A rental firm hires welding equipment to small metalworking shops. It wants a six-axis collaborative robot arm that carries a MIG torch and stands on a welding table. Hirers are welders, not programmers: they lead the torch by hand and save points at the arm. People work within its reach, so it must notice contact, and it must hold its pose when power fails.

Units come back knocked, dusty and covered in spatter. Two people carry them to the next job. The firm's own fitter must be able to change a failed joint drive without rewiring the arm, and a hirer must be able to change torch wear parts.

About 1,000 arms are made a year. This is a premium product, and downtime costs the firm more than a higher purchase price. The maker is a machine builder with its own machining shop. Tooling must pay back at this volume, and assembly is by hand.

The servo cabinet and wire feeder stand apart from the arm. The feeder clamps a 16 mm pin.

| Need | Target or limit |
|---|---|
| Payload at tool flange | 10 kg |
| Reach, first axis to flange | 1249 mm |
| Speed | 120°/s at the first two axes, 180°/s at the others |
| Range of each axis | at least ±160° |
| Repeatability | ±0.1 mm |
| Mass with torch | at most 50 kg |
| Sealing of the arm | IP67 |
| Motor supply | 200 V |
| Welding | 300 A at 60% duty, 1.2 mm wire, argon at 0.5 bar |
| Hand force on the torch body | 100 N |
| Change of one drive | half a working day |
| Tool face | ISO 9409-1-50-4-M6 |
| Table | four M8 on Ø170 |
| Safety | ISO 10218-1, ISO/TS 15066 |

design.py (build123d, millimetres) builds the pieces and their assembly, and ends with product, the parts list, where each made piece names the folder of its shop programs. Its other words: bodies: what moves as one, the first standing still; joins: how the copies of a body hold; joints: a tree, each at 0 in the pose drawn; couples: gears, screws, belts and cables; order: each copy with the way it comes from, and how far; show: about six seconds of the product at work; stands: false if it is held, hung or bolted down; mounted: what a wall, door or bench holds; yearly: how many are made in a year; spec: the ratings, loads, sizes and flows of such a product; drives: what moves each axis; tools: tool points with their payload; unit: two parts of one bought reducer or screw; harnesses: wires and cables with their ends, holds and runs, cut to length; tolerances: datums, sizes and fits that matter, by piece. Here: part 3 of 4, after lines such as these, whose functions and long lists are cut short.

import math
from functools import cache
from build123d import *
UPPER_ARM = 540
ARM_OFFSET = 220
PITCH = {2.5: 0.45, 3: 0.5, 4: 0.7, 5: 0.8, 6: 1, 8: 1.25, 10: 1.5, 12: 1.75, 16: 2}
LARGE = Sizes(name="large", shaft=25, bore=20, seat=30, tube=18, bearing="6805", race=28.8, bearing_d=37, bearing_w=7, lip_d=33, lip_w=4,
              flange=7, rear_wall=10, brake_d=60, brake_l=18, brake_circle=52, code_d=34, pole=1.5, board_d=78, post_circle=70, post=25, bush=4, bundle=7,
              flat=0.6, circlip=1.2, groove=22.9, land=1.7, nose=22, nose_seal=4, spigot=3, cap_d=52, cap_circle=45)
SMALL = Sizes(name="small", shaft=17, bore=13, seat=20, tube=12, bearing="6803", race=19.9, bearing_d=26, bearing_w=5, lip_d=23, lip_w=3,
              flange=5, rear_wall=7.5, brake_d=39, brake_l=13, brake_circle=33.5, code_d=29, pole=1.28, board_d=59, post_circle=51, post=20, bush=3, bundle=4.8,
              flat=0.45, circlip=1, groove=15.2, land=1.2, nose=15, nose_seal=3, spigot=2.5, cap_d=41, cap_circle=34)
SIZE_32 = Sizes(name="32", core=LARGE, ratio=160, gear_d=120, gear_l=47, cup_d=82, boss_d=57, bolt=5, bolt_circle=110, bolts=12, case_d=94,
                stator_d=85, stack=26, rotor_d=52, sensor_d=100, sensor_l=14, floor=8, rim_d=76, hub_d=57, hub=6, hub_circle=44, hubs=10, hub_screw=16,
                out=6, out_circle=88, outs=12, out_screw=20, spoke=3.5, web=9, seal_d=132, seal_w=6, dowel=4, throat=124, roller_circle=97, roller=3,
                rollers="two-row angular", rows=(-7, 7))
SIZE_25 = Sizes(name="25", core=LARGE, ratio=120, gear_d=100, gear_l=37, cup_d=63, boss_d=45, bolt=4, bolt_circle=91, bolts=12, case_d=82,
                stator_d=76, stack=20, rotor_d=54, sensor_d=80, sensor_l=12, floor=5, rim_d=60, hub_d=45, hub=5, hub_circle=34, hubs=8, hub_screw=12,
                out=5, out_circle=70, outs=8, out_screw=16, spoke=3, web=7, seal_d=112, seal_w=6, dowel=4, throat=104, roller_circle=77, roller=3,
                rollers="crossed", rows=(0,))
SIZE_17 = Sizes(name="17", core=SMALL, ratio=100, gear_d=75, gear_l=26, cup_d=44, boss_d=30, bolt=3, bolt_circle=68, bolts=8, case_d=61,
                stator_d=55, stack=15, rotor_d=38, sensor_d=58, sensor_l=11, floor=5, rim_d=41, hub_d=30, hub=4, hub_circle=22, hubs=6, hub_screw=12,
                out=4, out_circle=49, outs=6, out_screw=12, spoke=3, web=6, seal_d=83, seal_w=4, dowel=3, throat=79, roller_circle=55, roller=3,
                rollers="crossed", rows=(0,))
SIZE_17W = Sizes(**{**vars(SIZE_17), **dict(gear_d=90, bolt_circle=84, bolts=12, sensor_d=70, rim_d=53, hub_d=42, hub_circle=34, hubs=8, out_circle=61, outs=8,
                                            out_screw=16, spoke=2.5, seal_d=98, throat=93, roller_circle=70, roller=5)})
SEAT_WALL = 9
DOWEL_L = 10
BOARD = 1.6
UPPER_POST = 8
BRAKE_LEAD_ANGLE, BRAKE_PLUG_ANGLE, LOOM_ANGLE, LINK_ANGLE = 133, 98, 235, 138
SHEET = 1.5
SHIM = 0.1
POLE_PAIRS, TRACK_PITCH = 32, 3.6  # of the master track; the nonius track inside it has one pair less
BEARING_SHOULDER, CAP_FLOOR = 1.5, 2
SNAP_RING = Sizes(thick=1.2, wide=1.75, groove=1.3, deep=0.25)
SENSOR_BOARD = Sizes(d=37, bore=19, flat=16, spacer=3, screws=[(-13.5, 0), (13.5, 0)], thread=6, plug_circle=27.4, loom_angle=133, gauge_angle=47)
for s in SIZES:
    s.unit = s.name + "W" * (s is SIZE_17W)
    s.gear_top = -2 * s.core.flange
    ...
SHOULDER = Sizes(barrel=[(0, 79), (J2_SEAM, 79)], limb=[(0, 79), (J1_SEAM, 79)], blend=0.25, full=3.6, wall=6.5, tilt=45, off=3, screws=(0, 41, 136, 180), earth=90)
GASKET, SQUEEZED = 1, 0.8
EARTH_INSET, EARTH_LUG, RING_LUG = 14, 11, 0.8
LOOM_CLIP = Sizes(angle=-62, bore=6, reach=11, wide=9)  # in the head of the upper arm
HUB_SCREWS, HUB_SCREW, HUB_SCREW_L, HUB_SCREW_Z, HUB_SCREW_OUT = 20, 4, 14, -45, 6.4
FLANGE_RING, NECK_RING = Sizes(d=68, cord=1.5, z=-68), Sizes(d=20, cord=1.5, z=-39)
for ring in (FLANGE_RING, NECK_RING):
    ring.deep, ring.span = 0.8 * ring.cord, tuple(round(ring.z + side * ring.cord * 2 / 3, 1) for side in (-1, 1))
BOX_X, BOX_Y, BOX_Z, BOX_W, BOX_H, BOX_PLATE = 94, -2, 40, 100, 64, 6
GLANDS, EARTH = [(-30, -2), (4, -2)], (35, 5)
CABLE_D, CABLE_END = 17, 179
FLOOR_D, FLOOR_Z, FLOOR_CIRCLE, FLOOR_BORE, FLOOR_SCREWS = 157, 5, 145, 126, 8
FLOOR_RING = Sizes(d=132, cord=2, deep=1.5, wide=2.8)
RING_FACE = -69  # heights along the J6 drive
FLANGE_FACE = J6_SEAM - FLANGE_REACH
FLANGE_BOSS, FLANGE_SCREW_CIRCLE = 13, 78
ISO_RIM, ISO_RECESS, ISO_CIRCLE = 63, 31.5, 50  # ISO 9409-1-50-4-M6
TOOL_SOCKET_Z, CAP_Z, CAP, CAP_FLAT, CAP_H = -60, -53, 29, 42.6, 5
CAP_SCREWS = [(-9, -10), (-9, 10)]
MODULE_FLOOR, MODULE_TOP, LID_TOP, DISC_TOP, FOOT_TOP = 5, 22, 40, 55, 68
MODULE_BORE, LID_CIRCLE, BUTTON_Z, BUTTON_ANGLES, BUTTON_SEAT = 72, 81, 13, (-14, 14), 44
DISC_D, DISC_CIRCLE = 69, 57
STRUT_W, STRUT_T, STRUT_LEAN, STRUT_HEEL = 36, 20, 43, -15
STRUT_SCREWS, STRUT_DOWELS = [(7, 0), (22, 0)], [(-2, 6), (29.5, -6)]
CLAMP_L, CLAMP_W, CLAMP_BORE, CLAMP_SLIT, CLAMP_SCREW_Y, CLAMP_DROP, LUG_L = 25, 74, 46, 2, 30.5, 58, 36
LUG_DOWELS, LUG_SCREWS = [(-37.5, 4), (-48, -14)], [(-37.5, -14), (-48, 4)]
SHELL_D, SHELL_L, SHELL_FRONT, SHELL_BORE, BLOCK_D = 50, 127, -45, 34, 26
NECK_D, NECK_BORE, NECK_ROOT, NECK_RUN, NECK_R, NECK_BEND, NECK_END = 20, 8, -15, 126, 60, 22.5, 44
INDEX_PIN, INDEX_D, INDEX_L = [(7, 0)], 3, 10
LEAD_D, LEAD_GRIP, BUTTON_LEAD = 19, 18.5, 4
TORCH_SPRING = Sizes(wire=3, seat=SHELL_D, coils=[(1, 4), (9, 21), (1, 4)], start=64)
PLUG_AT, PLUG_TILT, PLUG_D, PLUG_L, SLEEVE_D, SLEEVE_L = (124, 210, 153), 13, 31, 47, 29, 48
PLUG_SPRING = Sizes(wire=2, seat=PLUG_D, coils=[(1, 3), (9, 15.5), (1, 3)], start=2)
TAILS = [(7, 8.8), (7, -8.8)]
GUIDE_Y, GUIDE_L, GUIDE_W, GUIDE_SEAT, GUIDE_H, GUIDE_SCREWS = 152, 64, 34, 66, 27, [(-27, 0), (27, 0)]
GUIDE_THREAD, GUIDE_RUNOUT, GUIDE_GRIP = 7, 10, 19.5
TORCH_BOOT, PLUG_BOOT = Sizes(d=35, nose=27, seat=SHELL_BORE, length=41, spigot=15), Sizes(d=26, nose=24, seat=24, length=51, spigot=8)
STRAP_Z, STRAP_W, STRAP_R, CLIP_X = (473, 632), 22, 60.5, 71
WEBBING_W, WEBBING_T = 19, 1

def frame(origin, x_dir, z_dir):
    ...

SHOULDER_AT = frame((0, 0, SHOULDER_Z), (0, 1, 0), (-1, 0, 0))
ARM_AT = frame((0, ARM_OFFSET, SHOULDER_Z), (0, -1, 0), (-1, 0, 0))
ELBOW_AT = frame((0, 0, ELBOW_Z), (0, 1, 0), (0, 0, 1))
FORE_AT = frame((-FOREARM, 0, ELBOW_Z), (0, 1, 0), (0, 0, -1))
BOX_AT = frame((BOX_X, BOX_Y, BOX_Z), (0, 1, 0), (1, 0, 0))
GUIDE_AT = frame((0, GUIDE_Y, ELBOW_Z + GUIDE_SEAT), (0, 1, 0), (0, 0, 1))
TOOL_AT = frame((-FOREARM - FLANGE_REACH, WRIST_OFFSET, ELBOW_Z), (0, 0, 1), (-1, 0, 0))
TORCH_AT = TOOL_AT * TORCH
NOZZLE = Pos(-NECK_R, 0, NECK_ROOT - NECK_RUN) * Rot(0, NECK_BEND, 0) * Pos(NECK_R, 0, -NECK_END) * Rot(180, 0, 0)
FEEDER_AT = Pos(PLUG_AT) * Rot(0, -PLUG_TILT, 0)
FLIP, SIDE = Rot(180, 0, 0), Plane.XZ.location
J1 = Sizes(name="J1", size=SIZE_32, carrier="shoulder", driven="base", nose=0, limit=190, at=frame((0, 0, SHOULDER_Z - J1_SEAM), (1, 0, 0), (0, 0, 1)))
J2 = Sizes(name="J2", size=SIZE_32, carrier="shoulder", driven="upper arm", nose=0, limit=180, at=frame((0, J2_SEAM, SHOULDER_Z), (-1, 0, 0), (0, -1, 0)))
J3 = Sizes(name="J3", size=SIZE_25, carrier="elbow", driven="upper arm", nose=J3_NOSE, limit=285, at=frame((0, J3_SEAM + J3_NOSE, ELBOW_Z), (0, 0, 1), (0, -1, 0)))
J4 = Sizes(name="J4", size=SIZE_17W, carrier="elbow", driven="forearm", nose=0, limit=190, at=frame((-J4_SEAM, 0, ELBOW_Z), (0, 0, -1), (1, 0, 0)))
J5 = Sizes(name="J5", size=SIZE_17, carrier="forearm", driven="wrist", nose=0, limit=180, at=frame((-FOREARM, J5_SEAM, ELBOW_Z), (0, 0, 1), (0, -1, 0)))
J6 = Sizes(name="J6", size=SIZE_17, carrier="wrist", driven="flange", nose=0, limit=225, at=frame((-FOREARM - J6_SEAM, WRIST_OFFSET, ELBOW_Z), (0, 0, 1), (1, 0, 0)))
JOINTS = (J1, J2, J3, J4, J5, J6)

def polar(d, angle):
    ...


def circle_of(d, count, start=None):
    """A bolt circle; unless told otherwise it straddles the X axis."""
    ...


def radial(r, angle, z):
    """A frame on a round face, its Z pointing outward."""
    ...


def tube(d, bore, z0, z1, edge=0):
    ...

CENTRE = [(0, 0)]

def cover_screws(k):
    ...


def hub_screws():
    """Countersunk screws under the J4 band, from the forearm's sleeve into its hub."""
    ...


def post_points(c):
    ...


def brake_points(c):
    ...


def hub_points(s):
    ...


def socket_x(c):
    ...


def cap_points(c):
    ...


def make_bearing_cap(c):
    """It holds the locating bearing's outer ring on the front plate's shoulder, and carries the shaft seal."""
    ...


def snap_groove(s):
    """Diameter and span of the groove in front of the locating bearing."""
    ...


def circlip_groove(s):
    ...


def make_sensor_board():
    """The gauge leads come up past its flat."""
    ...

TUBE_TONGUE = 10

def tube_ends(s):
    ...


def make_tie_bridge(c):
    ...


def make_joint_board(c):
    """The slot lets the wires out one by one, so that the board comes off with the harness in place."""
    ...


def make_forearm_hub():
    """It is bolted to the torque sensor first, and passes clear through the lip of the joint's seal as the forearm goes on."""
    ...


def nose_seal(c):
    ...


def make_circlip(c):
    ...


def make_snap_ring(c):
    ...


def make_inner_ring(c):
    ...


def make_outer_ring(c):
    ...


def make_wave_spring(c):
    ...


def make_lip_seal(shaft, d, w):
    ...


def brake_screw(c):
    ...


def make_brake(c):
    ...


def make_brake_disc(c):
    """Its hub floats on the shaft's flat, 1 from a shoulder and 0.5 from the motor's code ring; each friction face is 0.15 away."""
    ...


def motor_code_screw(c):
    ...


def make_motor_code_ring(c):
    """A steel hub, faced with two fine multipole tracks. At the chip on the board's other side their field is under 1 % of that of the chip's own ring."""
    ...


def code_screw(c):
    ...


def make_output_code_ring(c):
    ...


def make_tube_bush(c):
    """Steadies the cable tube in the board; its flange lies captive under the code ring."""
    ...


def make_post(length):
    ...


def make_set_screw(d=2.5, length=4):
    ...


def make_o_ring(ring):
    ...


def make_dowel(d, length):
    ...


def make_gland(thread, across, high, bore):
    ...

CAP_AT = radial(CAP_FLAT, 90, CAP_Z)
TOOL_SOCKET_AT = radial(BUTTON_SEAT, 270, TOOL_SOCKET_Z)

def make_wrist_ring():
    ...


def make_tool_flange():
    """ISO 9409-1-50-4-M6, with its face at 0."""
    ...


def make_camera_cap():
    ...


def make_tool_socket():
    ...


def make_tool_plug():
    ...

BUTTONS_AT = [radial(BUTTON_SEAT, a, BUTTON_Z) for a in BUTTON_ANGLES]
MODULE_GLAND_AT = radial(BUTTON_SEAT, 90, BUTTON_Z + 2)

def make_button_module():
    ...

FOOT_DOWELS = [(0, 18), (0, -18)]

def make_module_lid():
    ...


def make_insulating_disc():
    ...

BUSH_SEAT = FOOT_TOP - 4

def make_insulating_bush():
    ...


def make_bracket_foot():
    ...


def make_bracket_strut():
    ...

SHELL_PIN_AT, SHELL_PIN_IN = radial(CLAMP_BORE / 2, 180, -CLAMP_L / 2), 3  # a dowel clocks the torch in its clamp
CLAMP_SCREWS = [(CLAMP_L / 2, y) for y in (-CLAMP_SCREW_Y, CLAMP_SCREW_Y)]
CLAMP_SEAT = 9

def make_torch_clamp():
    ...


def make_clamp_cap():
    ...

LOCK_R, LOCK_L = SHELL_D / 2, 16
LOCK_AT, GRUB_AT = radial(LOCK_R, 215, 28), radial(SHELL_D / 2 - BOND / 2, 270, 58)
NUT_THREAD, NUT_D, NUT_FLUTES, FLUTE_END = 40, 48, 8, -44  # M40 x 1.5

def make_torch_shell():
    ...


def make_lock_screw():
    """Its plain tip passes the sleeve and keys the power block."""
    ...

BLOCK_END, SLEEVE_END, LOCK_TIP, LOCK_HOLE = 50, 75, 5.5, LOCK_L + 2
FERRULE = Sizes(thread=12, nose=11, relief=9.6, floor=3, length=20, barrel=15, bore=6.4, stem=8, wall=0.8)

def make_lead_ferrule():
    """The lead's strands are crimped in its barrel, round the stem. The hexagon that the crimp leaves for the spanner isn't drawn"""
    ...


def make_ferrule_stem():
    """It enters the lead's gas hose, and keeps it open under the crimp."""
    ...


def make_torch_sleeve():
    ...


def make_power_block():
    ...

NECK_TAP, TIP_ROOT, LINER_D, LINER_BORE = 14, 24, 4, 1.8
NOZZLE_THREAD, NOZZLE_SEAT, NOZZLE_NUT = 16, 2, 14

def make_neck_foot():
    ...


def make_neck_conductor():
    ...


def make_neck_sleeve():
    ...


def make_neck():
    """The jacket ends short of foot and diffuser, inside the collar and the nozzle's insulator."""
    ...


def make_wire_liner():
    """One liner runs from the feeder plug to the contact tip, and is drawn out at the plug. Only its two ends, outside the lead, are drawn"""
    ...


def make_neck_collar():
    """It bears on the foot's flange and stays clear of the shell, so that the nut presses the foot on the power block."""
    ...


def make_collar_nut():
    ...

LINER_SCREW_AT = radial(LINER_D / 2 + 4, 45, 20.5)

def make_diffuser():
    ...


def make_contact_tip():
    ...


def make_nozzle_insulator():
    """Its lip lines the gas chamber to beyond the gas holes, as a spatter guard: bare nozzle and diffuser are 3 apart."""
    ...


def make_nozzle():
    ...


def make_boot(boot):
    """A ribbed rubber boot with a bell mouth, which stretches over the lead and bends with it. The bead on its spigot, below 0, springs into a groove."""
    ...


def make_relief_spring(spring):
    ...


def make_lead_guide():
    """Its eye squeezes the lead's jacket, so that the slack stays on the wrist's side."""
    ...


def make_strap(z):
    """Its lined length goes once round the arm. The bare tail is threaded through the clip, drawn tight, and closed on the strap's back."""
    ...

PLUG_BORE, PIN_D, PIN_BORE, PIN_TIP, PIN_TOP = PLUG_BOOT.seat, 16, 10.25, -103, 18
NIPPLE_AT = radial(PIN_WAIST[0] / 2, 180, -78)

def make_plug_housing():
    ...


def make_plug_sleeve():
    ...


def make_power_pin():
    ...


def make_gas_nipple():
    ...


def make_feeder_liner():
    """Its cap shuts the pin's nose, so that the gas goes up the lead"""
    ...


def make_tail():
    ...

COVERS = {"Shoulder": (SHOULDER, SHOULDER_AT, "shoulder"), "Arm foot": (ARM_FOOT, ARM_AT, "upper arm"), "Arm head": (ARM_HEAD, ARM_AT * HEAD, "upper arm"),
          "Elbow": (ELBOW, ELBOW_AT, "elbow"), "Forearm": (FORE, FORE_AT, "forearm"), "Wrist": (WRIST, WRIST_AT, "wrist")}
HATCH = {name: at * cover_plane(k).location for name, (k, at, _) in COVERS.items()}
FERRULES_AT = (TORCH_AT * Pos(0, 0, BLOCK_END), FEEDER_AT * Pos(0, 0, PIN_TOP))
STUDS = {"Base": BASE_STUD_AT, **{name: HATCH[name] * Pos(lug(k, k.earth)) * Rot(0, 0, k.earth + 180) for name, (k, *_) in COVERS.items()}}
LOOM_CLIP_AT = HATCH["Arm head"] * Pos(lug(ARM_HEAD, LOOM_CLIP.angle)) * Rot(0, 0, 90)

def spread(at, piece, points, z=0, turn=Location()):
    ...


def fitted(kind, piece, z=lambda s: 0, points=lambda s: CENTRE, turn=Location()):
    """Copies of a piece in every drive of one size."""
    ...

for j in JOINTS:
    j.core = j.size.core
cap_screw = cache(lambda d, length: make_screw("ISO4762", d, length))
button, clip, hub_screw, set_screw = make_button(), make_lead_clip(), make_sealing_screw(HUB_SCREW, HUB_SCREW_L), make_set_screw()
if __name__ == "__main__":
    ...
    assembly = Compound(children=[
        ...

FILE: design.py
        *fitted(SMALL, make_inner_ring(SMALL), lambda s: s.front_bearing),  # Front bearing inner small
        *fitted(SMALL, make_outer_ring(SMALL), lambda s: s.front_bearing),  # Front bearing outer small
        *fitted(SMALL, make_inner_ring(SMALL), lambda s: s.room),  # Rear bearing inner small
        *fitted(SMALL, make_outer_ring(SMALL), lambda s: s.room),  # Rear bearing outer small
        *fitted(SMALL, make_wave_spring(SMALL), lambda s: s.room + SMALL.bearing_w - 0.1),  # Wave spring small
        *fitted(SMALL, make_lip_seal(SMALL.shaft, SMALL.lip_d, SMALL.lip_w), lambda s: s.front_bearing - CAP_FLOOR, turn=FLIP),  # Shaft seal small
        *fitted(SMALL, make_bearing_cap(SMALL), lambda s: s.front_bearing),  # Bearing cap small
        *fitted(SMALL, make_snap_ring(SMALL), lambda s: snap_groove(s)[1]),  # Snap ring small
        *fitted(SMALL, make_lip_seal(*nose_seal(SMALL)), lambda s: s.cup_floor),  # Nose seal small
        *fitted(SMALL, make_circlip(SMALL), lambda s: circlip_groove(s)[0]),  # Circlip small
        *fitted(SMALL, make_brake(SMALL), lambda s: s.back),  # Brake small
        *fitted(SMALL, make_brake_disc(SMALL), lambda s: s.back),  # Brake disc small
        *fitted(SMALL, cap_screw(2.5, brake_screw(SMALL)), lambda s: s.back + brake_screw(SMALL) - 5.5, lambda s: brake_points(SMALL)),  # Brake screw small
        *fitted(SMALL, make_motor_code_ring(SMALL), lambda s: s.code),  # Motor code ring small
        *fitted(SMALL, make_output_code_ring(SMALL), lambda s: s.out_code),  # Output code ring small
        *fitted(SMALL, make_tube_bush(SMALL), lambda s: s.board + BOARD),  # Tube bush small
        *fitted(SMALL, make_post(SMALL.post), lambda s: s.back, lambda s: post_points(SMALL)),  # Board post small
        *fitted(SMALL, make_joint_board(SMALL), lambda s: s.board),  # Joint board small
        *fitted(SMALL, make_tie_bridge(SMALL), lambda s: s.bridge),  # Tie bridge small
        *fitted(None, cap_screw(2.5, 6), lambda s: s.front_bearing - CAP_FLOOR, lambda s: cap_points(s.core), FLIP),  # Bearing cap screw
        *fitted(None, make_post(UPPER_POST), lambda s: s.board + BOARD, lambda s: post_points(s.core)[:2]),  # Bridge post
        *fitted(None, cap_screw(2.5, 6), lambda s: s.board + BOARD, lambda s: post_points(s.core)[2:]),  # Board screw
        *fitted(None, cap_screw(2.5, 6), lambda s: s.bridge + SHEET, lambda s: post_points(s.core)[:2]),  # Bridge screw
        *fitted(None, tube(5, 2.7, 0, SENSOR_BOARD.spacer), lambda s: s.sensor_board, lambda s: SENSOR_BOARD.screws),  # Sensor board spacer
        *fitted(None, make_sensor_board(), lambda s: s.sensor_board, turn=FLIP),  # Sensor board
        *fitted(None, cap_screw(2.5, 10), lambda s: s.sensor_board - BOARD, lambda s: SENSOR_BOARD.screws, FLIP),  # Sensor board screw
        *[j.at * Pos(0, 0, j.size.code) * motor_code_screw(j.core) * set_screw for j in JOINTS],  # Motor ring screw
        *[j.at * Pos(0, 0, j.size.out_code) * code_screw(j.core) * set_screw for j in JOINTS],  # Code ring screw
        J4.at * make_forearm_hub(),  # Forearm hub-1
        *[J4.at * place * hub_screw for place in hub_screws()],  # Sleeve screw
        J6.at * make_wrist_ring(),  # Wrist ring-1
        J6.at * CAP_AT * make_camera_cap(),  # Camera cap-1
        *spread(J6.at * CAP_AT, cap_screw(2.5, 6), CAP_SCREWS, CAP_H - 2.7),  # Cap screw
        J6.at * TOOL_SOCKET_AT * make_tool_socket(),  # Tool socket-1
        J6.at * TOOL_SOCKET_AT * make_tool_plug(),  # Tool plug-1
        J6.at * Pos(0, 0, FLANGE_RING.z) * make_o_ring(FLANGE_RING),  # Flange O-ring-1
        TOOL_AT * make_tool_flange(),  # Tool flange-1
        *spread(TOOL_AT, cap_screw(4, 10), circle_of(FLANGE_SCREW_CIRCLE, 6, 0), FLANGE_FACE - RING_FACE + 2.8),  # Flange screw
        *spread(TOOL_AT, make_dowel(6, 10), [polar(ISO_CIRCLE, 0)], -6),  # Flange dowel
        TOOL_AT * make_button_module(),  # Button module-1
        *spread(TOOL_AT, cap_screw(6, 14), circle_of(ISO_CIRCLE, 4), MODULE_FLOOR),  # Module screw
        *[TOOL_AT * at * button for at in BUTTONS_AT],  # Teach button
        TOOL_AT * MODULE_GLAND_AT * make_gland(8, 9, 6, BUTTON_LEAD),  # Module gland-1
        TOOL_AT * make_module_lid(),  # Module lid-1
        *spread(TOOL_AT, cap_screw(3, 20), circle_of(LID_CIRCLE, 4), LID_TOP - 4),  # Lid screw
        *spread(TOOL_AT, make_dowel(5, 14), FOOT_DOWELS, LID_TOP - 9),  # Lid dowel
        *spread(TOOL_AT, make_dowel(5, 20), FOOT_DOWELS, FOOT_TOP - 20),  # Foot dowel
        TOOL_AT * make_insulating_disc(),  # Insulating disc-1

        TOOL_AT * make_bracket_foot(),  # Bracket foot-1
        *spread(TOOL_AT, make_insulating_bush(), circle_of(DISC_CIRCLE, 6), BUSH_SEAT),  # Insulating bush
        *spread(TOOL_AT, cap_screw(4, 35), circle_of(DISC_CIRCLE, 6), BUSH_SEAT + 1),  # Foot screw
        *spread(TOOL_AT, make_dowel(4, DOWEL_L), STRUT_DOWELS, FOOT_TOP - 5.5),  # Strut dowel
        TOOL_AT * make_bracket_strut(),  # Bracket strut-1
        *spread(TOOL_AT, cap_screw(6, 16), STRUT_SCREWS, DISC_TOP + 6.5, FLIP),  # Strut screw
        TORCH_AT * make_torch_clamp(),  # Torch clamp-1
        *spread(TORCH_AT * SIDE, cap_screw(5, 35), LUG_SCREWS, 5 - CLAMP_W / 2, FLIP),  # Lug screw
        *spread(TORCH_AT * SIDE, make_dowel(4, 20), LUG_DOWELS, -STRUT_T / 2 - 10),  # Lug dowel
        TORCH_AT * make_clamp_cap(),  # Clamp cap-1
        *spread(TORCH_AT * radial(0, 0, 0), cap_screw(5, 20), CLAMP_SCREWS, CLAMP_SEAT),  # Clamp screw
        TORCH_AT * make_torch_shell(),  # Torch shell-1
        TORCH_AT * LOCK_AT * make_lock_screw(),  # Lock screw-1
        TORCH_AT * make_torch_sleeve(),  # Torch sleeve-1
        TORCH_AT * make_power_block(),  # Power block-1
        TORCH_AT * GRUB_AT * make_set_screw(3, 8),  # Shell screw-1
        TORCH_AT * SHELL_PIN_AT * Pos(0, 0, -SHELL_PIN_IN) * make_dowel(4, DOWEL_L),  # Shell dowel-1
        *[at * make_lead_ferrule() for at in FERRULES_AT],  # Lead ferrule
        *[at * make_ferrule_stem() for at in FERRULES_AT],  # Ferrule stem
        TORCH_AT * Pos(0, 0, NECK_RING.z) * make_o_ring(NECK_RING),  # Neck O-ring-1
        TORCH_AT * make_neck_foot(),  # Neck foot-1
        *spread(TORCH_AT, make_dowel(INDEX_D, INDEX_L), INDEX_PIN, NECK_ROOT - INDEX_L / 2 - 1),  # Index pin
        TORCH_AT * make_neck_conductor(),  # Neck conductor-1
        TORCH_AT * make_neck_sleeve(),  # Neck sleeve-1
        TORCH_AT * make_neck(),  # Neck-1
        TORCH_AT * make_wire_liner(),  # Wire liner-1
        TORCH_AT * make_neck_collar(),  # Neck collar-1
        TORCH_AT * make_collar_nut(),  # Collar nut-1
        TORCH_AT * NOZZLE * make_diffuser(),  # Diffuser-1
        TORCH_AT * NOZZLE * LINER_SCREW_AT * set_screw,  # Liner screw-1
        TORCH_AT * NOZZLE * make_contact_tip(),  # Contact tip-1
        TORCH_AT * NOZZLE * make_nozzle_insulator(),  # Nozzle insulator-1
        TORCH_AT * NOZZLE * make_nozzle(),  # Nozzle-1
        TORCH_AT * Pos(0, 0, SHELL_L) * make_boot(TORCH_BOOT),  # Torch boot-1
        TORCH_AT * Pos(0, 0, TORCH_SPRING.start) * make_relief_spring(TORCH_SPRING),  # Torch spring-1
        GUIDE_AT * make_lead_guide(),  # Lead guide-1
        *spread(GUIDE_AT, cap_screw(4, 25), GUIDE_SCREWS, GUIDE_GRIP),  # Guide screw
        Pos(0, ARM_OFFSET, STRAP_Z[0]) * make_strap(STRAP_Z[0]),  # Lower strap-1
        Pos(0, ARM_OFFSET, STRAP_Z[1]) * make_strap(STRAP_Z[1]),  # Upper strap-1
        *[Pos(0, ARM_OFFSET, z) * clip for z in STRAP_Z],  # Lead clip
        FEEDER_AT * make_plug_housing(),  # Plug housing-1
        FEEDER_AT * make_plug_sleeve(),  # Plug sleeve-1
        FEEDER_AT * make_power_pin(),  # Power pin-1
        FEEDER_AT * NIPPLE_AT * make_gas_nipple(),  # Gas nipple-1
        FEEDER_AT * make_feeder_liner(),  # Feeder liner-1
        *spread(FEEDER_AT, make_tail(), TAILS),  # Plug tail
        FEEDER_AT * Pos(0, 0, PLUG_L) * make_boot(PLUG_BOOT),  # Plug boot-1
        FEEDER_AT * Pos(0, 0, PLUG_SPRING.start) * make_relief_spring(PLUG_SPRING),  # Plug spring-1
    ])


# ---------------------------------------------------------------- parts list, joins and order
WHITE, GREEN = "#dedfe2", "#6fae4b"
ALU, CAST, STEEL, BRASS, ACETAL, PHENOLIC = "aluminium 6061-T6", "aluminium A356", "alloy steel 42CrMo4", "brass C360", "acetal (POM)", "phenolic laminate"
pieces, joins, counts = {}, [], {}
bodies = {name: [] for name in ("base", "shoulder", "upper arm", "elbow", "forearm", "wrist", "flange", *(j.name + " rotor" for j in JOINTS))}


def point(at, x=0, y=0, z=0):
    return [round(v, 2) for v in (at * Pos(x, y, z)).position]


def way(at, x=0, y=0, z=0):
    return [round(v, 5) for v in (at * Pos(x, y, z)).position - at.position]


def made(material, finish, **more):
    return {"material": material, "finish": finish, **more}


def bought(name, finish=None, grams=None, **more):
    return {"bought": name, **({"finish": finish} if finish else {}), **({"grams": grams} if grams else {}), **more}


# Screws are bought with a locking and sealing patch; glands, sockets, bearing caps and the flanges of the motor cases go in with sealant
def screw(d, length, kind="ISO4762", finish="blackened steel"):
    return bought(f"{kind} M{d}x{length}", finish)


def o_ring(ring):
    return bought(f"ORING {ring.d}x{ring.cord}", "black rubber", material="rubber FKM")


def thread(d, z0, z1, male=False, pitch=None, points=CENTRE, at=Location()):
    return [{"male": male, "d": d, "pitch": pitch or PITCH[d], "from": point(at, x, y, z0), "to": point(at, x, y, z1)} for x, y in points]


def take(name, body, entry, count=1):
    """Lists a piece, and gives the names of its next copies, which ride on that body."""
    pieces[name] = entry if "bought" in entry else {"folder": name.lower().replace(" ", "_"), **entry}
    names = [f"{name}-{counts.get(name, 0) + k + 1}" for k in range(count)]
    counts[name] = counts.get(name, 0) + count
    bodies[body] += names
    return names


def join(how, copies, to):
    joins.extend([copy, to[0], how] for copy in copies)
    return copies


def put(copies, side=None, travel=30):
    return {"put": copies, **({"from": side, "travel": travel} if side else {})}


def laid_on(copies, how="opened"):  # bands and O-rings are closed, and are stretched or folded into place
    return {"put": copies, "in_place": how}


def threaded_on(copies, core):
    return {"put": copies, "along": core[0]}


def group(name, *steps):
    order.append({"group": name, "steps": list(steps)})
    return ["@" + name]


# Motor: watts, rated and peak N m, amps, grams of stator and rotor. Gear: mean and peak N m, grams. Brake: N m
SIZE_32.__dict__.update(watts=870, motor=(2.6, 8.3), amps=3.6, motor_g=(520, 190), gear=(281, 484), gear_g=3150, speed=120, wire=20, brake=("large", 3))
SIZE_25.__dict__.update(watts=570, motor=(1.5, 4.5), amps=2.3, motor_g=(280, 185), gear=(140, 217), gear_g=1700, speed=180, wire=24, brake=("medium", 2))
for s, grams in ((SIZE_17, 650), (SIZE_17W, 980)):
    s.__dict__.update(watts=170, motor=(0.55, 1.7), amps=0.8, motor_g=(120, 65), gear=(51, 70), gear_g=grams, speed=180, wire=26, brake=("small", 0.6))
LARGE.__dict__.update(brake_watts=10, brake_g=270, brake_amps=0.42)
SMALL.__dict__.update(brake_watts=6, brake_g=75, brake_amps=0.25)
# Shares of a reducer's mass: wave generator, flexspline, output ring, roller ring, circular spline
for s in (SIZE_32, SIZE_25, SIZE_17):
    s.shares = (0.12, 0.04, 0.25, 0.31, 0.28)
SIZE_17W.shares = (0.07, 0.03, 0.28, 0.26, 0.36)
GEAR_EFFICIENCY = 0.75
order = []


def build_drive(j):
    """One drive, built on the bench from the motor case outward."""
    s, c, fixed, rotor, out = j.size, j.core, j.carrier, j.name + " rotor", j.driven
    front, rear = way(j.at, z=-1), way(j.at, z=1)
    motor = f"frameless servo motor {s.stator_d}x{s.stack}, 200 V {s.watts} W, {s.motor[0]} Nm"
    gear = f"hollow strain wave reducer size {s.name}, {s.ratio}:1, built to order {s.gear_d} across, with {s.rollers} roller output bearing on a circle of {s.roller_circle}"
    code_ring = lambda bore, at: bought(f"axial nonius magnetic encoder ring {c.code_d}, {POLE_PAIRS}/{POLE_PAIRS - 1} pole pairs, poles {c.pole} mm, on steel hub with {bore}",
                                        "blackened steel", c.code_d // 3, threads=thread(2.5, 0, -4, at=at))
    brake = f"spring-applied brake 24 V {s.brake[1]} Nm {c.brake_watts} W"
    bearing = bought(f"BEARING {c.bearing}")
    wave_g, cup_g, output_g, roller_g, spline_g = (round(share * s.gear_g) for share in s.shares)

    j.case = take(f"Motor case {s.unit}", fixed, made(ALU, "dark grey anodised"))
    j.stator = join("glue", take(f"Stator {s.name}", fixed, bought(motor, "copper", s.motor_g[0])), j.case)
    shaft = take(f"Rotor shaft {s.name}", rotor, made(STEEL, "steel"))
    j.rotor = join("glue", take(f"Rotor {s.name}", rotor, bought(motor, "nickel", s.motor_g[1])), shaft)
    plate = take(f"Front plate {s.unit}", fixed, made(ALU, "aluminium"))
    cap = take(f"Bearing cap {c.name}", fixed, made(ALU, "aluminium"))
    snap = join("snap", take(f"Snap ring {c.name}", rotor, bought(f"lugless shaft snap ring SW {c.shaft} x {SNAP_RING.thick}", "blackened steel", material="spring steel", flexible=True)), shaft)
    lip = join("press", take(f"Shaft seal {c.name}", fixed, bought(f"radial shaft seal {c.shaft}x{c.lip_d}x{c.lip_w}", "brown rubber", 3, material="rubber FKM")), cap)
    front_bearing = join("press", take(f"Front bearing inner {c.name}", rotor, bearing), shaft) + join("press", take(f"Front bearing outer {c.name}", fixed, bearing), plate)
    rear_bearing = join("press", take(f"Rear bearing inner {c.name}", rotor, bearing), shaft) + take(f"Rear bearing outer {c.name}", fixed, bearing)
    spring = take(f"Wave spring {c.name}", fixed, bought(f"wave spring washer for bearing {c.bearing}", "steel", 1, material="spring steel", flexible=True))
    # The flat drives the wave generator and the circlip bears its thrust; a removable retaining compound takes up the play
    j.wave = join("glue", take(f"Wave generator {s.unit}", rotor, bought(gear, "steel", wave_g)), shaft)
    j.flexspline = take(f"Flexspline {s.unit}", out, bought(gear, "steel", cup_g))
    circlip = join("snap", take(f"Circlip {c.name}", rotor, bought(f"circlip DIN 471 {c.shaft - 1} x {c.circlip}", "blackened steel", material="spring steel", flexible=True)), shaft)
    nose = join("press", take(f"Nose seal {c.name}", out, bought("radial shaft seal {}x{}x{}".format(*nose_seal(c)), "brown rubber", 2, material="rubber FKM")), j.flexspline)
    tapped = thread(s.hub, s.gear_face, s.gear_face + s.gear_floor, points=hub_points(s))
    rings = (take(f"Output ring {s.unit}", out, bought(gear, "steel", output_g, threads=tapped))
             + take(f"Roller ring {s.unit}", fixed, bought(gear, "steel", roller_g))
             + take(f"Circular spline {s.unit}", fixed, bought(gear, "blackened steel", spline_g)))
    j.brake = take(f"Brake {s.brake[0]}", fixed, bought(brake, "zinc steel", c.brake_g))
    disc = take(f"Brake disc {s.brake[0]}", rotor, bought(brake, "dark grey plastic", c.brake_g // 9))
    code = take(f"Motor code ring {c.name}", rotor, code_ring(f"D-bore {c.shaft - 1}", motor_code_screw(c)))
    j.sensor = take(f"Torque sensor {s.unit}", out, made(STEEL, "steel"))
    j.tube = join("glue", take(f"Cable tube {s.name}", out, made("stainless steel 304", "stainless steel")), j.sensor)
    j.gauge = join("glue", take(f"Gauge bridge {s.unit}", out, bought(f"two foil strain gauge full bridges 1 kOhm on flex ring {s.hub_d}, with leads", "#c98a2b plastic", 1)), j.sensor)
    shim = take(f"Friction shim {s.unit}", out, bought(f"diamond-coated friction shim {s.hub_d - 1} x {SHIM}", "nickel", material="spring steel"))
    bush = take(f"Tube bush {c.name}", fixed, bought(f"flanged polymer plain bush {c.tube}x{c.tube + 2}x{c.bush}", "dark grey plastic", 1, material="PA6"))
    out_code = take(f"Output code ring {c.name}", out, code_ring(f"bore {c.tube}", code_screw(c)))
    j.sensor_board = take("Sensor board", out, made("FR4", "green"))
    j.board = take(f"Joint board {c.name}", fixed, made("FR4", "green"))
    j.bridge = take(f"Tie bridge {c.name}", fixed, made("stainless steel 304", "stainless steel"))
    post = lambda length: bought(f"hex spacer M2.5x{length} male-female", "brass", length / 8, material=BRASS, threads=thread(2.5, 0, -5, True) + thread(2.5, length, length - 6.5))

    shield = group(j.name + " front plate", put(plate), put(front_bearing, front))
    sealed_cap = group(j.name + " bearing cap", put(cap), put(lip, front))
    spindle = group(j.name + " rotor", put(shaft), put(j.rotor, front, 80), put(rear_bearing, rear, 45), put(shield, front, 60), put(snap, front, 45),
                    put(sealed_cap, front, 45), put(take("Bearing cap screw", fixed, screw(2.5, 6), len(cap_points(c))), front, 45))
    reducer = group(j.name + " reducer", put(j.flexspline + rings), put(nose, rear, 45))
    j.last = take("Bridge screw", fixed, screw(2.5, 6), 2)
    sensor = group(j.name + " sensor", put(j.sensor), put(j.gauge, front), put(shim, rear), put(j.tube, rear),
                   put(join("press", take(f"Output dowel {s.name}", out, bought(f"ISO2338 {s.dowel}x{DOWEL_L}")), j.sensor), front))
    return group(j.name + " drive", put(j.case), put(j.stator, front, 95), put(spring, front, 65), put(spindle, front, 95),
                 put(j.wave, front, 40), put(circlip, front), put(reducer, front, 50), put(take(f"Keeper screw {s.name}", fixed, screw(s.bolt, -s.gear_face - 1), 2), front, 75),
                 put(j.brake + disc, rear, 40), put(take(f"Brake screw {c.name}", fixed, screw(2.5, brake_screw(c)), 3), rear, 40), put(code, rear),
                 put(take("Motor ring screw", rotor, screw(2.5, 4, "ISO4026")), way(j.at, x=-1)), put(take(f"Board post {c.name}", fixed, post(c.post), 3), rear, 40),
                 put(sensor, front, 160), put(take(f"Sensor screw {s.name}", out, screw(s.hub, s.hub_screw), s.hubs), front, 40),
                 put(take("Sensor board spacer", out, bought(f"round spacer 5 x 2.7 x {SENSOR_BOARD.spacer}", "brass", material=BRASS), 2), front),
                 put(j.sensor_board, front), put(take("Sensor board screw", out, screw(2.5, 10), 2), front),
                 put(j.board, rear), put(take("Board screw", fixed, screw(2.5, 6)), rear), put(take("Bridge post", fixed, post(UPPER_POST), 2), rear),
                 put(bush, rear), put(out_code, rear), put(take("Code ring screw", out, screw(2.5, 4, "ISO4026")), way(j.at, x=-1)),
                 put(j.bridge, rear), put(j.last, rear))


def mount(j, link):
    """The steps that bolt a drive into the link that carries it."""
    s, front = j.size, way(j.at, z=-1)
    return [put(join("press", take(f"Seat dowel {s.name}", j.carrier, bought(f"ISO2338 {s.dowel}x{DOWEL_L}")), link), front), put(j.drive, front, 120),
            put(take(f"Gear screw {s.name}", j.carrier, screw(s.bolt, SEAT_WALL - s.gear_face), s.bolts), front, 100)]


def seal(j, link):
    s = j.size
    lip = bought(f"radial shaft seal {s.gear_d}x{s.seal_d}x{s.seal_w}", "black rubber", s.gear_d // 6, material="rubber NBR")
    return put(join("press", take(f"Joint seal {s.unit}", j.driven, lip), link), way(j.at, z=1), 30 + j.nose)


def bolt_output(j):
    s = j.size
    j.bolts = take(f"Output screw {s.unit}", j.driven, screw(s.out, s.out_screw), s.outs)
    return put(j.bolts, way(j.at, z=-1), 130)


for j in JOINTS:
    j.drive = build_drive(j)

UP, DOWN, OUT = [0, 0, 1], [0, 0, -1], way(TOOL_AT, z=1)
BAND = made("rubber EPDM", GREEN + " rubber")
base = take("Base", "base", made(CAST, "#101010 paint"))
shoulder, upper_arm, elbow, forearm, wrist = (take(name.capitalize(), name, made(CAST, WHITE + " paint")) for name in ("shoulder", "upper arm", "elbow", "forearm", "wrist"))
hub = take("Forearm hub", "forearm", made(ALU, "aluminium"))
ring = take("Wrist ring", "flange", made(ALU, "black anodised"))
flange = take("Tool flange", "flange", made("aluminium 7075-T6", "black anodised"))

base_seal = seal(J1, base)
shoulder_unit = group("shoulder", put(shoulder), *mount(J1, shoulder), *mount(J2, shoulder))
arm_unit = group("upper arm", put(upper_arm), seal(J2, upper_arm), seal(J3, upper_arm))
elbow_unit = group("elbow", put(elbow), *mount(J3, elbow), *mount(J4, elbow))
forearm_unit = group("forearm", put(forearm), seal(J4, forearm), *mount(J5, forearm))
sleeve_screw = bought(f"countersunk socket sealing screw M{HUB_SCREW}x{HUB_SCREW_L}, class 10.9, with O-ring under the head", "zinc steel", 1.6, threads=thread(HUB_SCREW, -2.5, -HUB_SCREW_L, True))
wrist_unit = group("wrist", put(wrist), seal(J5, wrist))
tool_socket = bought("M8 panel socket, 4 pins, 30 V 4 A, with leads", "nickel", 6, threads=thread(8, 0, -9, True, 1) + thread(8, 3, 8, True, 1))
ring_unit = group("wrist ring", put(ring), seal(J6, ring), laid_on(take("J6 band", "flange", BAND)), put(take("Tool socket", "flange", tool_socket), [0, 1, 0]),
                  put(take("Camera cap", "flange", made(ALU, WHITE + " paint")), [0, -1, 0]), put(take("Cap screw", "flange", screw(2.5, 6, finish="stainless steel"), len(CAP_SCREWS)), [0, -1, 0]))
gland = lambda d, pitch, grams: bought(f"EMC cable gland M{d}x{pitch}, nickel-plated brass, IP68", "nickel", grams, threads=thread(d, 0, -7, True, pitch))
box_unit = group("box plate", put(take("Box plate", "base", made(ALU, "black anodised"))), put(take("Cable gland", "base", gland(25, 1.5, 55), 2), [1, 0, 0]),
                 put(take("Earth screw", "base", screw(6, 25, finish="stainless steel")), [-1, 0, 0], 40),
                 put(take("Earth plate", "base", made("stainless steel 304", "stainless steel")), [1, 0, 0]), put(take("Earth nut", "base", bought("ISO4032 M6", "stainless steel")), [1, 0, 0]))

# The faces under the earth studs, and under head and nut of the earth screw, are masked and stay bare metal
studs = {name: take("Earth stud", COVERS[name][2] if name in COVERS else "base",
                    bought("earthing screw M4x8 with captive serrated washer", "zinc steel", 1.4, threads=thread(4, 0, -7.4, True))) for name in STUDS}
earth_steps = [put(studs[name], way(at, z=1)) for name, at in STUDS.items()]
clip_steps = [put(take(name, "upper arm", entry), way(LOOM_CLIP_AT, z=1))
              for name, entry in (("Loom clip", bought(f"nylon P-clip {LOOM_CLIP.bore}", "black plastic", material="PA6")), ("Loom clip screw", screw(4, 8, "ISO7380")))]
cover_steps = []
for name, (k, _, body) in COVERS.items():
    lift = way(HATCH[name], z=1)
    cover = take(name + " cover", body, made("PC-ABS V0", WHITE + " plastic"))
    if k is SHOULDER:
        inside = way(HATCH[name], z=-1)
        cover = group("shoulder cover", put(cover), put(join("glue", take("Status lens", body, made("PC", "#35e052 plastic")), cover), lift),
                      put(take("Light board", body, made("FR4", "green")), inside, 80), put(take("Light screw", body, bought("TAPPING 2.9x9.5"), 2), inside, 80))
    cover_steps += [put(take(name + " gasket", body, made("foam", "grey rubber")), lift, 60), put(cover, lift, 60),
                    put(take("Cover screw", body, screw(4, 12, "ISO7380", "stainless steel"), len(cover_screws(k))), lift, 50)]

# Bracket, torch and feeder plug
AHEAD, BACK, TOP, TIP = way(TORCH_AT, z=-1), way(TORCH_AT, z=1), way(TORCH_AT, x=1), way(TORCH_AT * NOZZLE, z=1)
BRIGHT = made(ALU, "aluminium")
plated = lambda d, length: screw(d, length, finish="stainless steel")
foot, strut, clamp, clamp_cap = (take(name, "flange", BRIGHT) for name in ("Bracket foot", "Bracket strut", "Torch clamp", "Clamp cap"))
# Bushes round the screws, and dowels that end inside the disc, keep the bracket insulated from the arm
bracket = group("bracket", put(foot), put(join("press", take("Foot dowel", "flange", bought("ISO2338 5x20"), 2), foot), OUT),
                put(take("Insulating bush", "flange", bought("insulating shoulder bush for M4, 5.5 x 6", "black plastic", 0.2, material="PPS-GF40"), 6), OUT),
                put(join("press", take("Strut dowel", "flange", bought(f"ISO2338 4x{DOWEL_L}"), 2), foot), OUT),
                put(strut, OUT), put(take("Strut screw", "flange", screw(6, 16), 2), way(TOOL_AT, z=-1)))
shell = join("clamp", take("Torch shell", "flange", made(ALU, "#9b9c9e anodised", threads=thread(NUT_THREAD, SHELL_FRONT, -CLAMP_L - 3, True, 1.5))), clamp)
join("clamp", shell, clamp_cap)
sleeve = join("glue", take("Torch sleeve", "flange", made(PHENOLIC, "brown plastic")), shell)
block = join("glue", take("Power block", "flange", made(BRASS, "brass", threads=thread(FERRULE.thread, BLOCK_END, BLOCK_END - FERRULE.nose - 3))), sleeve)
conductor = take("Neck conductor", "flange", made("copper", "copper", threads=thread(10, 0, -NECK_TAP, at=NOZZLE)))
neck_foot = join("braze", take("Neck foot", "flange", made("copper", "copper")), conductor)
neck_sleeve = take("Neck sleeve", "flange", bought("silicone-coated glass fibre sleeving 14 x 1, 4 kV, 250 C", "#a8452c rubber", 10, material="silicone"))
neck = take("Neck", "flange", made("brass C260", "brass"))
diffuser = take("Diffuser", "flange", made(BRASS, "brass", threads=thread(10, -13, -3, True) + thread(6, 32, 22) + thread(NOZZLE_THREAD, NOZZLE_NUT, NOZZLE_SEAT + 3, True)))
nozzle = take("Nozzle", "flange", made("copper", "copper"))
insulator = join("crimp", take("Nozzle insulator", "flange", made(PHENOLIC, "brown plastic", threads=thread(NOZZLE_THREAD, NOZZLE_SEAT, NOZZLE_NUT))), nozzle)
# Sleeve, jacket, collar and nut are threaded on the straight conductor, and the neck is bent as one. The bender lists each tube by itself
neck_unit = group("neck", put(conductor), put(neck_foot, BACK), put(join("press", take("Index pin", "flange", bought(f"ISO2338 {INDEX_D}x{INDEX_L}")), neck_foot), BACK),
                  threaded_on(neck_sleeve, conductor), threaded_on(neck, neck_sleeve),
                  threaded_on(join("glue", take("Neck collar", "flange", made(PHENOLIC, "black plastic")), neck), neck),
                  threaded_on(take("Collar nut", "flange", made("copper", "copper", threads=thread(NUT_THREAD, -27, SHELL_FRONT - 3, pitch=1.5))), neck), put(diffuser, TIP),
                  put(take("Contact tip", "flange", bought("MIG contact tip M6, 1.2 mm wire", "copper", 12, material="copper", threads=thread(6, 32, TIP_ROOT, True))), TIP),
                  laid_on(take("Wire liner", "flange", bought("front end of the sleeved steel wire liner 1.8 x 4", "steel", 15)), "threaded"),
                  put(take("Liner screw", "flange", screw(2.5, 4, "ISO4026")), way(TORCH_AT * NOZZLE * LINER_SCREW_AT, z=1)))
nozzle_unit = group("nozzle", put(nozzle), put(insulator, way(TORCH_AT * NOZZLE, z=-1)))


def ferrule(name, body):
    barrel = take("Lead ferrule", body, made("copper", "copper", threads=thread(FERRULE.thread, -FERRULE.nose, -3, True)))
    stem = join("solder", take("Ferrule stem", body, made("stainless steel 304", "stainless steel")), barrel)
    return group(name, put(barrel), put(stem, way(FERRULES_AT[counts["Lead ferrule"] - 1], z=1)))


# The springs are wound under size and twisted on, not pressed
BOOT, SPRING = made("rubber CR", "black rubber"), made("spring steel", "blackened steel")
torch = group("torch", put(block), put(ferrule("torch ferrule", "flange"), BACK), put(sleeve, AHEAD, 130), put(shell, AHEAD, 190),
              put(take("Lock screw", "flange", bought(f"nylon dog-point screw M8x{LOCK_L}", "black plastic", 2, material="PA6", threads=thread(8, 0, -7.5, True))), way(TORCH_AT * LOCK_AT, z=1)),
              put(take("Shell screw", "flange", screw(3, 8, "ISO4026")), way(TORCH_AT * GRUB_AT, z=1)),
              laid_on(take("Neck O-ring", "flange", o_ring(NECK_RING))), put(neck_unit, AHEAD, 130), put(nozzle_unit, TIP, 80),
              put(join("snap", take("Torch boot", "flange", BOOT), shell), BACK), put(join("press", take("Torch spring", "flange", SPRING), shell), BACK, 120))
LEAD_UP, LEAD_DOWN = way(FEEDER_AT, z=1), way(FEEDER_AT, z=-1)
plug_sleeve = take("Plug sleeve", "upper arm", made(ACETAL, "#0f6428 plastic"))
pin = take("Power pin", "upper arm", made(BRASS, "brass", threads=thread(5, 0, -3.5, at=NIPPLE_AT) + thread(FERRULE.thread, PIN_TOP, PIN_TOP - FERRULE.nose - 3)))
housing = join("snap", take("Plug housing", "upper arm", made(ACETAL, "#efe9e6 plastic")), plug_sleeve)
feeder_plug = group("feeder plug", put(pin), put(ferrule("plug ferrule", "upper arm"), LEAD_UP),
                    put(join("press", plug_sleeve, pin), LEAD_DOWN, 130),
                    put(take("Gas nipple", "upper arm", bought("hose barb M5", "brass", 2, material=BRASS, threads=thread(5, 0, -3.5, True))), way(FEEDER_AT * NIPPLE_AT, z=1)),
                    put(join("press", take("Feeder liner", "upper arm", bought("sleeved steel wire liner 1.8 x 4 with knurled sealing cap", "steel", 10)), pin), LEAD_DOWN, 130),
                    put(join("press", take("Plug tail", "upper arm", bought("nylon guide tail 4 x 104", "#d5d5d5 plastic", 1, material="PA6"), 2), plug_sleeve), LEAD_DOWN, 80),
                    put(housing, LEAD_UP, 50), put(join("snap", take("Plug boot", "upper arm", BOOT), housing), LEAD_UP),
                    put(join("press", take("Plug spring", "upper arm", SPRING), housing), LEAD_UP, 110))

module, lid = take("Button module", "flange", made(ALU, WHITE + " paint")), take("Module lid", "flange", made(ALU, "#b9babd anodised"))
teach = bought("lit push button M12, 24 V 0.1 A, IP67", "stainless steel", 8, threads=thread(12, 0, -9, True, 1))
straps = [join("clamp", take(name, "upper arm", bought(f"hook-and-loop strap {WEBBING_W} x {length} on rubber lining {STRAP_W}", "black rubber", 20, material="rubber")), upper_arm)
          for name, length in (("Lower strap", 520), ("Upper strap", 510))]
clips = take("Lead clip", "upper arm", made(ACETAL, WHITE + " plastic"), len(straps))  # each is captive on its strap

order += [
    put(base), base_seal, laid_on(take("J1 band", "base", BAND)), put(shoulder_unit, UP, 110), bolt_output(J1),
    put(arm_unit, [0, 1, 0], 110), bolt_output(J2),
    put(elbow_unit, [0, -1, 0], 130), bolt_output(J3),
    put(hub, OUT), bolt_output(J4), put(forearm_unit, OUT, 100),
    *[put(take("Sleeve screw", "forearm", sleeve_screw), way(J4.at * place, z=1), HUB_SCREW_L + 2) for place in hub_screws()],
    laid_on(take("J4 band", "forearm", BAND)),
    put(wrist_unit, [0, 1, 0], 70), bolt_output(J5), *mount(J6, wrist), put(ring_unit, OUT, 70), bolt_output(J6), *earth_steps, *clip_steps,
    put(take("Box gasket", "base", made("rubber NBR", "black rubber")), [1, 0, 0]), put(box_unit, [1, 0, 0]), put(take("Box screw", "base", screw(4, 12, "ISO7380"), 4), [1, 0, 0]),
    put(take("Floor O-ring", "base", o_ring(FLOOR_RING)), DOWN), put(take("Floor plate", "base", made(ALU, "black anodised")), DOWN),
    put(take("Floor screw", "base", screw(3, 10, "ISO10642"), FLOOR_SCREWS), DOWN),
    *cover_steps,
    put(take("Flange O-ring", "flange", o_ring(FLANGE_RING)), OUT),
    put(flange, OUT), put(take("Flange screw", "flange", screw(4, 10), 6), OUT), put(join("press", take("Flange dowel", "flange", bought("ISO2338 6x10")), flange), OUT),
    put(module, OUT), put(take("Module screw", "flange", screw(6, 14), 4), OUT, 40),
    *[put(take("Teach button", "flange", teach), way(TOOL_AT * at, z=1)) for at in BUTTONS_AT],
    put(take("Module gland", "flange", gland(8, 1, 4)), [0, 1, 0]),
    put(take("Tool plug", "flange", bought("M8 angled plug, 4 pins, 30 V 4 A", "black plastic", 6, threads=thread(8, 3, 8, pitch=1))), [0, 1, 0]),
    put(lid, OUT), put(take("Lid screw", "flange", plated(3, 20), 4), OUT), put(join("press", take("Lid dowel", "flange", bought("ISO2338 5x14"), 2), lid), OUT),
    put(take("Insulating disc", "flange", made(PHENOLIC, "black plastic")), OUT, 40), put(bracket, OUT), put(take("Foot screw", "flange", plated(4, 35), 6), OUT, 45),
    put(join("press", take("Lug dowel", "flange", bought("ISO2338 4x20"), 2), strut), [0, -1, 0]), put(clamp, [0, -1, 0], 60),
    put(take("Lug screw", "flange", plated(5, 35), 2), [0, -1, 0], 50),
    put(join("press", take("Shell dowel", "flange", bought(f"ISO2338 4x{DOWEL_L}")), clamp), TOP), put(torch, TOP, 40), put(clamp_cap, TOP), put(take("Clamp screw", "flange", plated(5, 20), 2), TOP, 45),
    put(take("Lead guide", "upper arm", made(ACETAL, WHITE + " plastic")), UP), put(take("Guide screw", "upper arm", plated(4, 25), 2), UP, 40),
    laid_on(straps[0] + straps[1], "wound"), *[threaded_on([name], strap) for name, strap in zip(clips, straps)], put(feeder_plug, [1, 0, 0], 60),
]


# ---------------------------------------------------------------- wiring
# Amplifiers, supplies, fuses and the stop circuit stand in the controller's cabinet; the two cables at the base lead there, and their screens end in the glands.
#   200 V, three phases and earth from one amplifier to each motor, by the power cable: J1, J2 3.6 A (peak 5.6), J3 2.3 A (3.7), J4 to J6 0.8 A (1.4)
#   PE, by the power cable to the earth screw, and on by AWG18 jumpers from stud to stud, through base and links: 0.05 ohm to the wrist
#   +24V, 0.35 A, fused 1 A, by the signal cable and then from board to board: six joint boards
#   +5V, 0.2 A, and +3V3, made on each joint board: motor and output encoder, two processors, the sensor board, and the RS-485 link BUS_A, BUS_B (8 Mbit/s, 8 kHz)
#   BRAKE_24V, 2 A, fused 3 A: the brakes (0.42 A on J1 to J3, 0.25 A on the wrist). The stop button cuts it at once, by two monitored contacts in series.
#     The coils freewheel against 38 V, and the brakes close in about 20 ms; the amplifiers hold the arm meanwhile, and their contactors drop 0.1 s later.
#     Each brake also has two switches in series on its board, one for each processor; both read the coil back, test them in turn, and can release that axis alone
#   LIGHT_24V, 30 mA, fused 0.5 A: status light. TOOL_24V, fused 1 A, from board to board: tool socket and teach buttons
#   Welding current, 300 A at 60 % duty (232 A rms) from the wire feeder, runs in the torch lead, insulated from the arm
# Each torque sensor has two bridges, amplified on the sensor and filtered on the joint board; the processors read one each and compare them.
# Processor B drives TEST high and low, which shunts both bridges by a known step and so checks their gain.
# The output encoders are absolute over one turn, and the controller keeps the count of turns while the brakes hold.
# BUS_A and BUS_B are a screened twisted pair from the cabinet to the wrist. Its SCREEN has a pin in every plug; it is earthed in the cabinet, and has 10 nF to GND on each board.
# Each motor's wires are a twisted four, listed as single wires
LIGHT = ("LIGHT_24V", "LIGHT_GREEN", "LIGHT_RED")
TOOL = ("TOOL_24V", "TOOL_IN2", "TOOL_0V", "TOOL_IN1")  # M8 to IEC 61076-2-104
M8_COLOURS = ("brown", "white", "blue", "black")
# Rows of net, gauge, colour and amps
TOOL_WIRES = [(net, 26, colour, 0.5) for net, colour in zip(TOOL, M8_COLOURS)]
SUPPLY = [("BRAKE_24V", 24, "orange", 2), ("GND", 24, "black", 2.35), ("+24V", 26, "red", 0.35)]
DATA, DATA_D = [("SCREEN", 30, "drain", 0), ("BUS_A", 30, "yellow", 0.03), ("BUS_B", 30, "green", 0.03)], 1.4
BUS = SUPPLY + DATA + TOOL_WIRES
LIGHT_WIRES = [(net, 28, colour, 0.03) for net, colour in zip(LIGHT, ("pink", "green", "red"))]

SENSOR = [(net, 28, colour, 0.01) for net, colour in zip(("+3V3", "GND", "TORQUE_A", "TORQUE_B", "TEST"), ("red", "black", "violet", "grey", "white"))]
BRIDGES = [(net, 32, colour, 0.01) for net, colour in zip(("A_P", "A_N", "+3V3", "GND", "B_P", "B_N"), ("green", "white", "red", "black", "blue", "yellow"))]
TIE_Z, TWIST_SLACK = 9, 3  # at full twist the outermost wires of a bundle need 0.7 more
LARGE.brake_lead, SMALL.brake_lead = 34, 24

# Plug pairs: the body that they lie in, their frame (Z points up the arm, X along the rows), and their kind
PAIRS = {"base power": ("base", frame((10, -32, 16), (0, 1, 0), (-1, 0, 0)), "Micro-Fit 2x12"),
         "base signal": ("base", frame((4, 30, 14), (0, 1, 0), (-1, 0, 0)), "Micro-Fit 2x7"),
         "shoulder power": ("shoulder", SHOULDER_AT * frame((-16, -16, 16), (0, 0, 1), (1, -1, 0)), "Micro-Fit 2x8"),
         "arm power": ("upper arm", ARM_AT * frame((-26, UPPER_ARM + 6, 0), (0, 1, 0), (0, 0, 1)), "Micro-Fit 2x8"),
         "arm signal": ("upper arm", ARM_AT * frame((-42, UPPER_ARM - 4, 0), (0, 1, 0), (0, 0, 1)), "Micro-Fit 2x5"),
         "elbow power": ("elbow", ELBOW_AT * frame((-16, -16, 14), (0, 0, 1), (-1, 1, 0)), "Micro-Fit 2x4"),
         "forearm power": ("forearm", FORE_AT * frame((-32, 30, 0), (0, 0, 1), (0, -1, 0)), "Micro-Fit 2x2"),
         "tool": ("flange", J6.at * frame((-16, -12, -65), (1, 0, 0), (0, -1, 0)), "PicoBlade 4")}
FOREARM_FORK = FORE_AT * Pos(-18, 80)
ARM_FORK = LOOM_CLIP_AT * Pos(LOOM_CLIP.reach, 0, LOOM_CLIP.bore / 2 + 1) * SIDE
# Cut lengths of each harness's branches
CUT = {"Base": {"base power": 80, "base signal": 95, "supply earth": 75, "base earth": 70},
       "J1": {"board": 55, "sensor": 28, "gauges": 37, "base power": 90, "base signal": 85, "base earth": 60,
              "J1 motor": 65, "J2 motor": 75, "shoulder power": 70, "shoulder earth": 75, "light": 125},
       "J2": {"board": 55, "sensor": 28, "gauges": 37, "shoulder power": 70, "shoulder earth": 70, "arm foot earth": 80, "fork": 565, "arm power": 45, "arm signal": 45},
       "J3": {"board": 55, "sensor": 28, "gauges": 32, "arm power": 85, "arm signal": 105, "arm head earth": 80, "J3 motor": 65, "J4 motor": 70, "elbow power": 70, "elbow earth": 75},
       "J4": {"board": 45, "sensor": 26, "gauges": 30, "elbow power": 70, "elbow earth": 70, "fork": 310, "J5 motor": 110, "link": 120, "forearm power": 50, "forearm earth": 95},
       "J5": {"board": 45, "sensor": 26, "gauges": 30, "forearm power": 35, "forearm earth": 60, "J6 motor": 65, "link": 55, "wrist earth": 60},
       "J6": {"board": 50, "sensor": 27, "gauges": 30, "tool": 37},
       "Tool socket": {"tool": 29}}


def motor_wires(*joints):
    phases = lambda j: [(f"{j.name}_{phase}", j.size.wire, colour, j.size.amps) for phase, colour in zip("UVW", ("red", "white", "black"))]
    return [row for j in joints for row in (*phases(j), ("PE", j.size.wire, "green-yellow", 0))]


def wires(rows, start, end, first=1, to=1):
    """Fine-stranded torsion wire from pin to pin."""
    return [[net, f"{start}.{first + k}", f"{end}.{to + k}", f"AWG{gauge} PTFE flex 600 V {colour}", amps] for k, (net, gauge, colour, amps) in enumerate(rows)]


def bus_wires(start, end):
    """The single wires of the bus, on both sides of the data pair's pins."""
    tool_pin = len(SUPPLY + DATA) + 1
    return wires(SUPPLY, start, end) + wires(TOOL_WIRES, start, end, tool_pin, tool_pin)


def data_pair(start, end):
    """PFA cores in a served screen, which bears torsion. Their ends are folded double in the crimps, to 0.1 mm2."""
    return {"kind": "1x2x0.05 screened twisted pair robot cable", "d": DATA_D, "from": start, "to": end,
            "cores": [[net, str(pin), str(pin), colour, amps] for pin, (net, _, colour, amps) in enumerate(DATA, len(SUPPLY) + 1)]}


def bond(start, end):
    return wires([("PE", 18, "green-yellow", 0)], start, end)


def end_on(copy, by, at, z=0, side=1, x=0, **more):
    return {"on": copy, "by": by, "at": point(at, x, 0, z), "out": way(at, z=side), "row": way(at, y=1), **more}


def held_by(copy, at, z=0):
    return {"by": copy, "at": point(at, z=z), "along": way(at, z=1)}


def plug_circle(c):
    return c.board_d - (22 if c is LARGE else 17)


class Harness:
    """Ends, holds and the branches between them."""

    def __init__(self, name, after):
        self.cut, self.ends, self.holds, self.runs, self.wires, self.cables = CUT[name], {}, {}, [], [], []
        self.entry = {"name": name + " loom", "after": after, "ends": self.ends, "holds": self.holds, "runs": self.runs, "wires": self.wires, "cables": self.cables}

    def bus(self, start, end):
        self.wires += bus_wires(start, end)
        self.cables.append(data_pair(start, end))

    def branch(self, start, name, end, *points, later=True):
        """later: it is plugged when the links are together."""
        self.ends[name] = {**end, "fitted_in_place": True, **({"after": "Box screw-1"} if later else {})}
        self.runs.append([start, self.cut[name], *points, name])

    def half(self, start, name, side, other, *points):
        body, at, kind = PAIRS[name]
        self.branch(start, name, {"by": kind, "body": body, "at": point(at), "out": way(at, z=side), "row": way(at, x=1), "mates": f"{other} loom.{name}"}, *points)

    def earth(self, start, name, *points, layer=0, turn=0):
        at = STUDS[name] * Pos(0, 0, layer * RING_LUG) * Rot(0, 0, turn)
        self.branch(start, name.lower() + " earth", {"on": studs[name][0], "by": "ring M4", "at": point(at), "out": way(at, x=1), "row": way(at, z=1)}, *points)

    def motor(self, start, j):
        s, x = j.size, socket_x(j.core)
        plug = end_on(j.stator[0], "Micro-Fit 1x4", j.at, s.socket, x=x, keyed=f"sleeve marked {j.name}")  # marked, not keyed
        self.branch(start, j.name + " motor", plug, point(j.at, x - 3, 0, s.bridge + TIE_Z + 12))

    def board(self, start, j, own=True):
        """A joint board has one socket for its own drive's loom, and one that links it to its neighbour."""
        over = point(j.at, *polar(plug_circle(j.core) - 6, LOOM_ANGLE if own else LINK_ANGLE), j.size.bridge + TIE_Z + 10)
        self.branch(start, "board" if own else "link", {"board": j.board[0], "ref": "J1" if own else "J3"}, over, later=not own)


def loom(j):
    """The wires through one drive, which lie loose in a braid and twist between two ties. They are threaded, pinned and tested with the drive on the bench, and are changed with it."""
    s, c, h = j.size, j.core, Harness(j.name, j.last[0])
    low, high = tube_ends(s)[0] + TUBE_TONGUE / 2 - 1, s.bridge + TIE_Z
    h.holds["rear"] = {"tie": j.bridge[0], "at": point(j.at, z=high), "along": way(j.at, z=1)}
    h.holds["front"] = {"tie": j.tube[0], "at": point(j.at, (c.tube - c.bundle) / 2 - 1.5, 0, low), "along": way(j.at, z=1)}
    h.runs.append({"via": ["front", round(high - low + TWIST_SLACK), "rear"], "cover": "braid"})
    h.board("rear", j)
    h.branch("front", "sensor", {"board": j.sensor_board[0], "ref": "J1"}, point(j.at, *polar(12, -SENSOR_BOARD.loom_angle), low - 8), later=False)
    h.wires += wires(SENSOR, "board", "sensor", len(BUS) + 1)
    return h


def base_loom():
    """The two cables from the cabinet, which come off with the box plate."""
    h = Harness("Base", "Box screw-1")
    cores = {"power": motor_wires(*JOINTS) + [("PE", 18, "green-yellow", 0)], "signal": BUS + LIGHT_WIRES}
    for k, (cable, (y, z)) in enumerate(zip(cores, GLANDS)):
        at = BOX_AT * Pos(y, z)
        h.ends[cable] = {"by": "open", "at": point(at, z=CABLE_END - BOX_X), "out": way(at, z=-1), "fitted_in_place": True}
        h.ends[cable + " strip"] = {"by": "strip", "at": point(at, z=-5), "along": way(at, z=-1)}
        h.holds[cable + " gland"] = held_by(f"Cable gland-{k + 1}", at, 22)
        h.runs.append([cable, CABLE_END - BOX_X - 22, cable + " gland", 27, cable + " strip"])
    h.half("power strip", "base power", -1, "J1", [62, -32, 27])
    h.half("signal strip", "base signal", -1, "J1", [62, 4, 27], [38, 24, 15])
    lug_on = lambda layer, out: {"on": "Earth screw-1", "by": "ring M6", "at": point(BOX_AT, *EARTH, SQUEEZED - layer * RING_LUG), "out": out, "row": way(BOX_AT, z=-1)}
    h.branch("power strip", "supply earth", lug_on(0, way(BOX_AT * Rot(0, 0, 160), x=1)), [77, -22, 48], [82, 4, 54])
    h.wires += wires(cores["power"][:-1], "power strip", "base power") + wires(cores["power"][-1:], "power strip", "supply earth", len(cores["power"]))
    h.wires += wires(LIGHT_WIRES, "signal strip", "base signal", len(BUS) + 1, len(BUS) + 1) + bond("plate earth", "base earth")
    h.bus("signal strip", "base signal")
    h.ends["plate earth"] = lug_on(1, DOWN)
    h.earth("plate earth", "Base", [76, 30, 26], [52, 36, 28], layer=1, turn=-80)
    h.cables += [{"kind": f"{len(cores[cable])}x{kind}", "d": CABLE_D, "from": cable, "to": cable + " strip",
                  "cores": [[net, str(k), str(k), colour, amps] for k, (net, _, colour, amps) in enumerate(cores[cable], 1)]}
                 for cable, kind in (("power", "0.75 screened robot cable"), ("signal", "0.5 screened hybrid robot cable with a screened twisted data pair"))]
    return h.entry
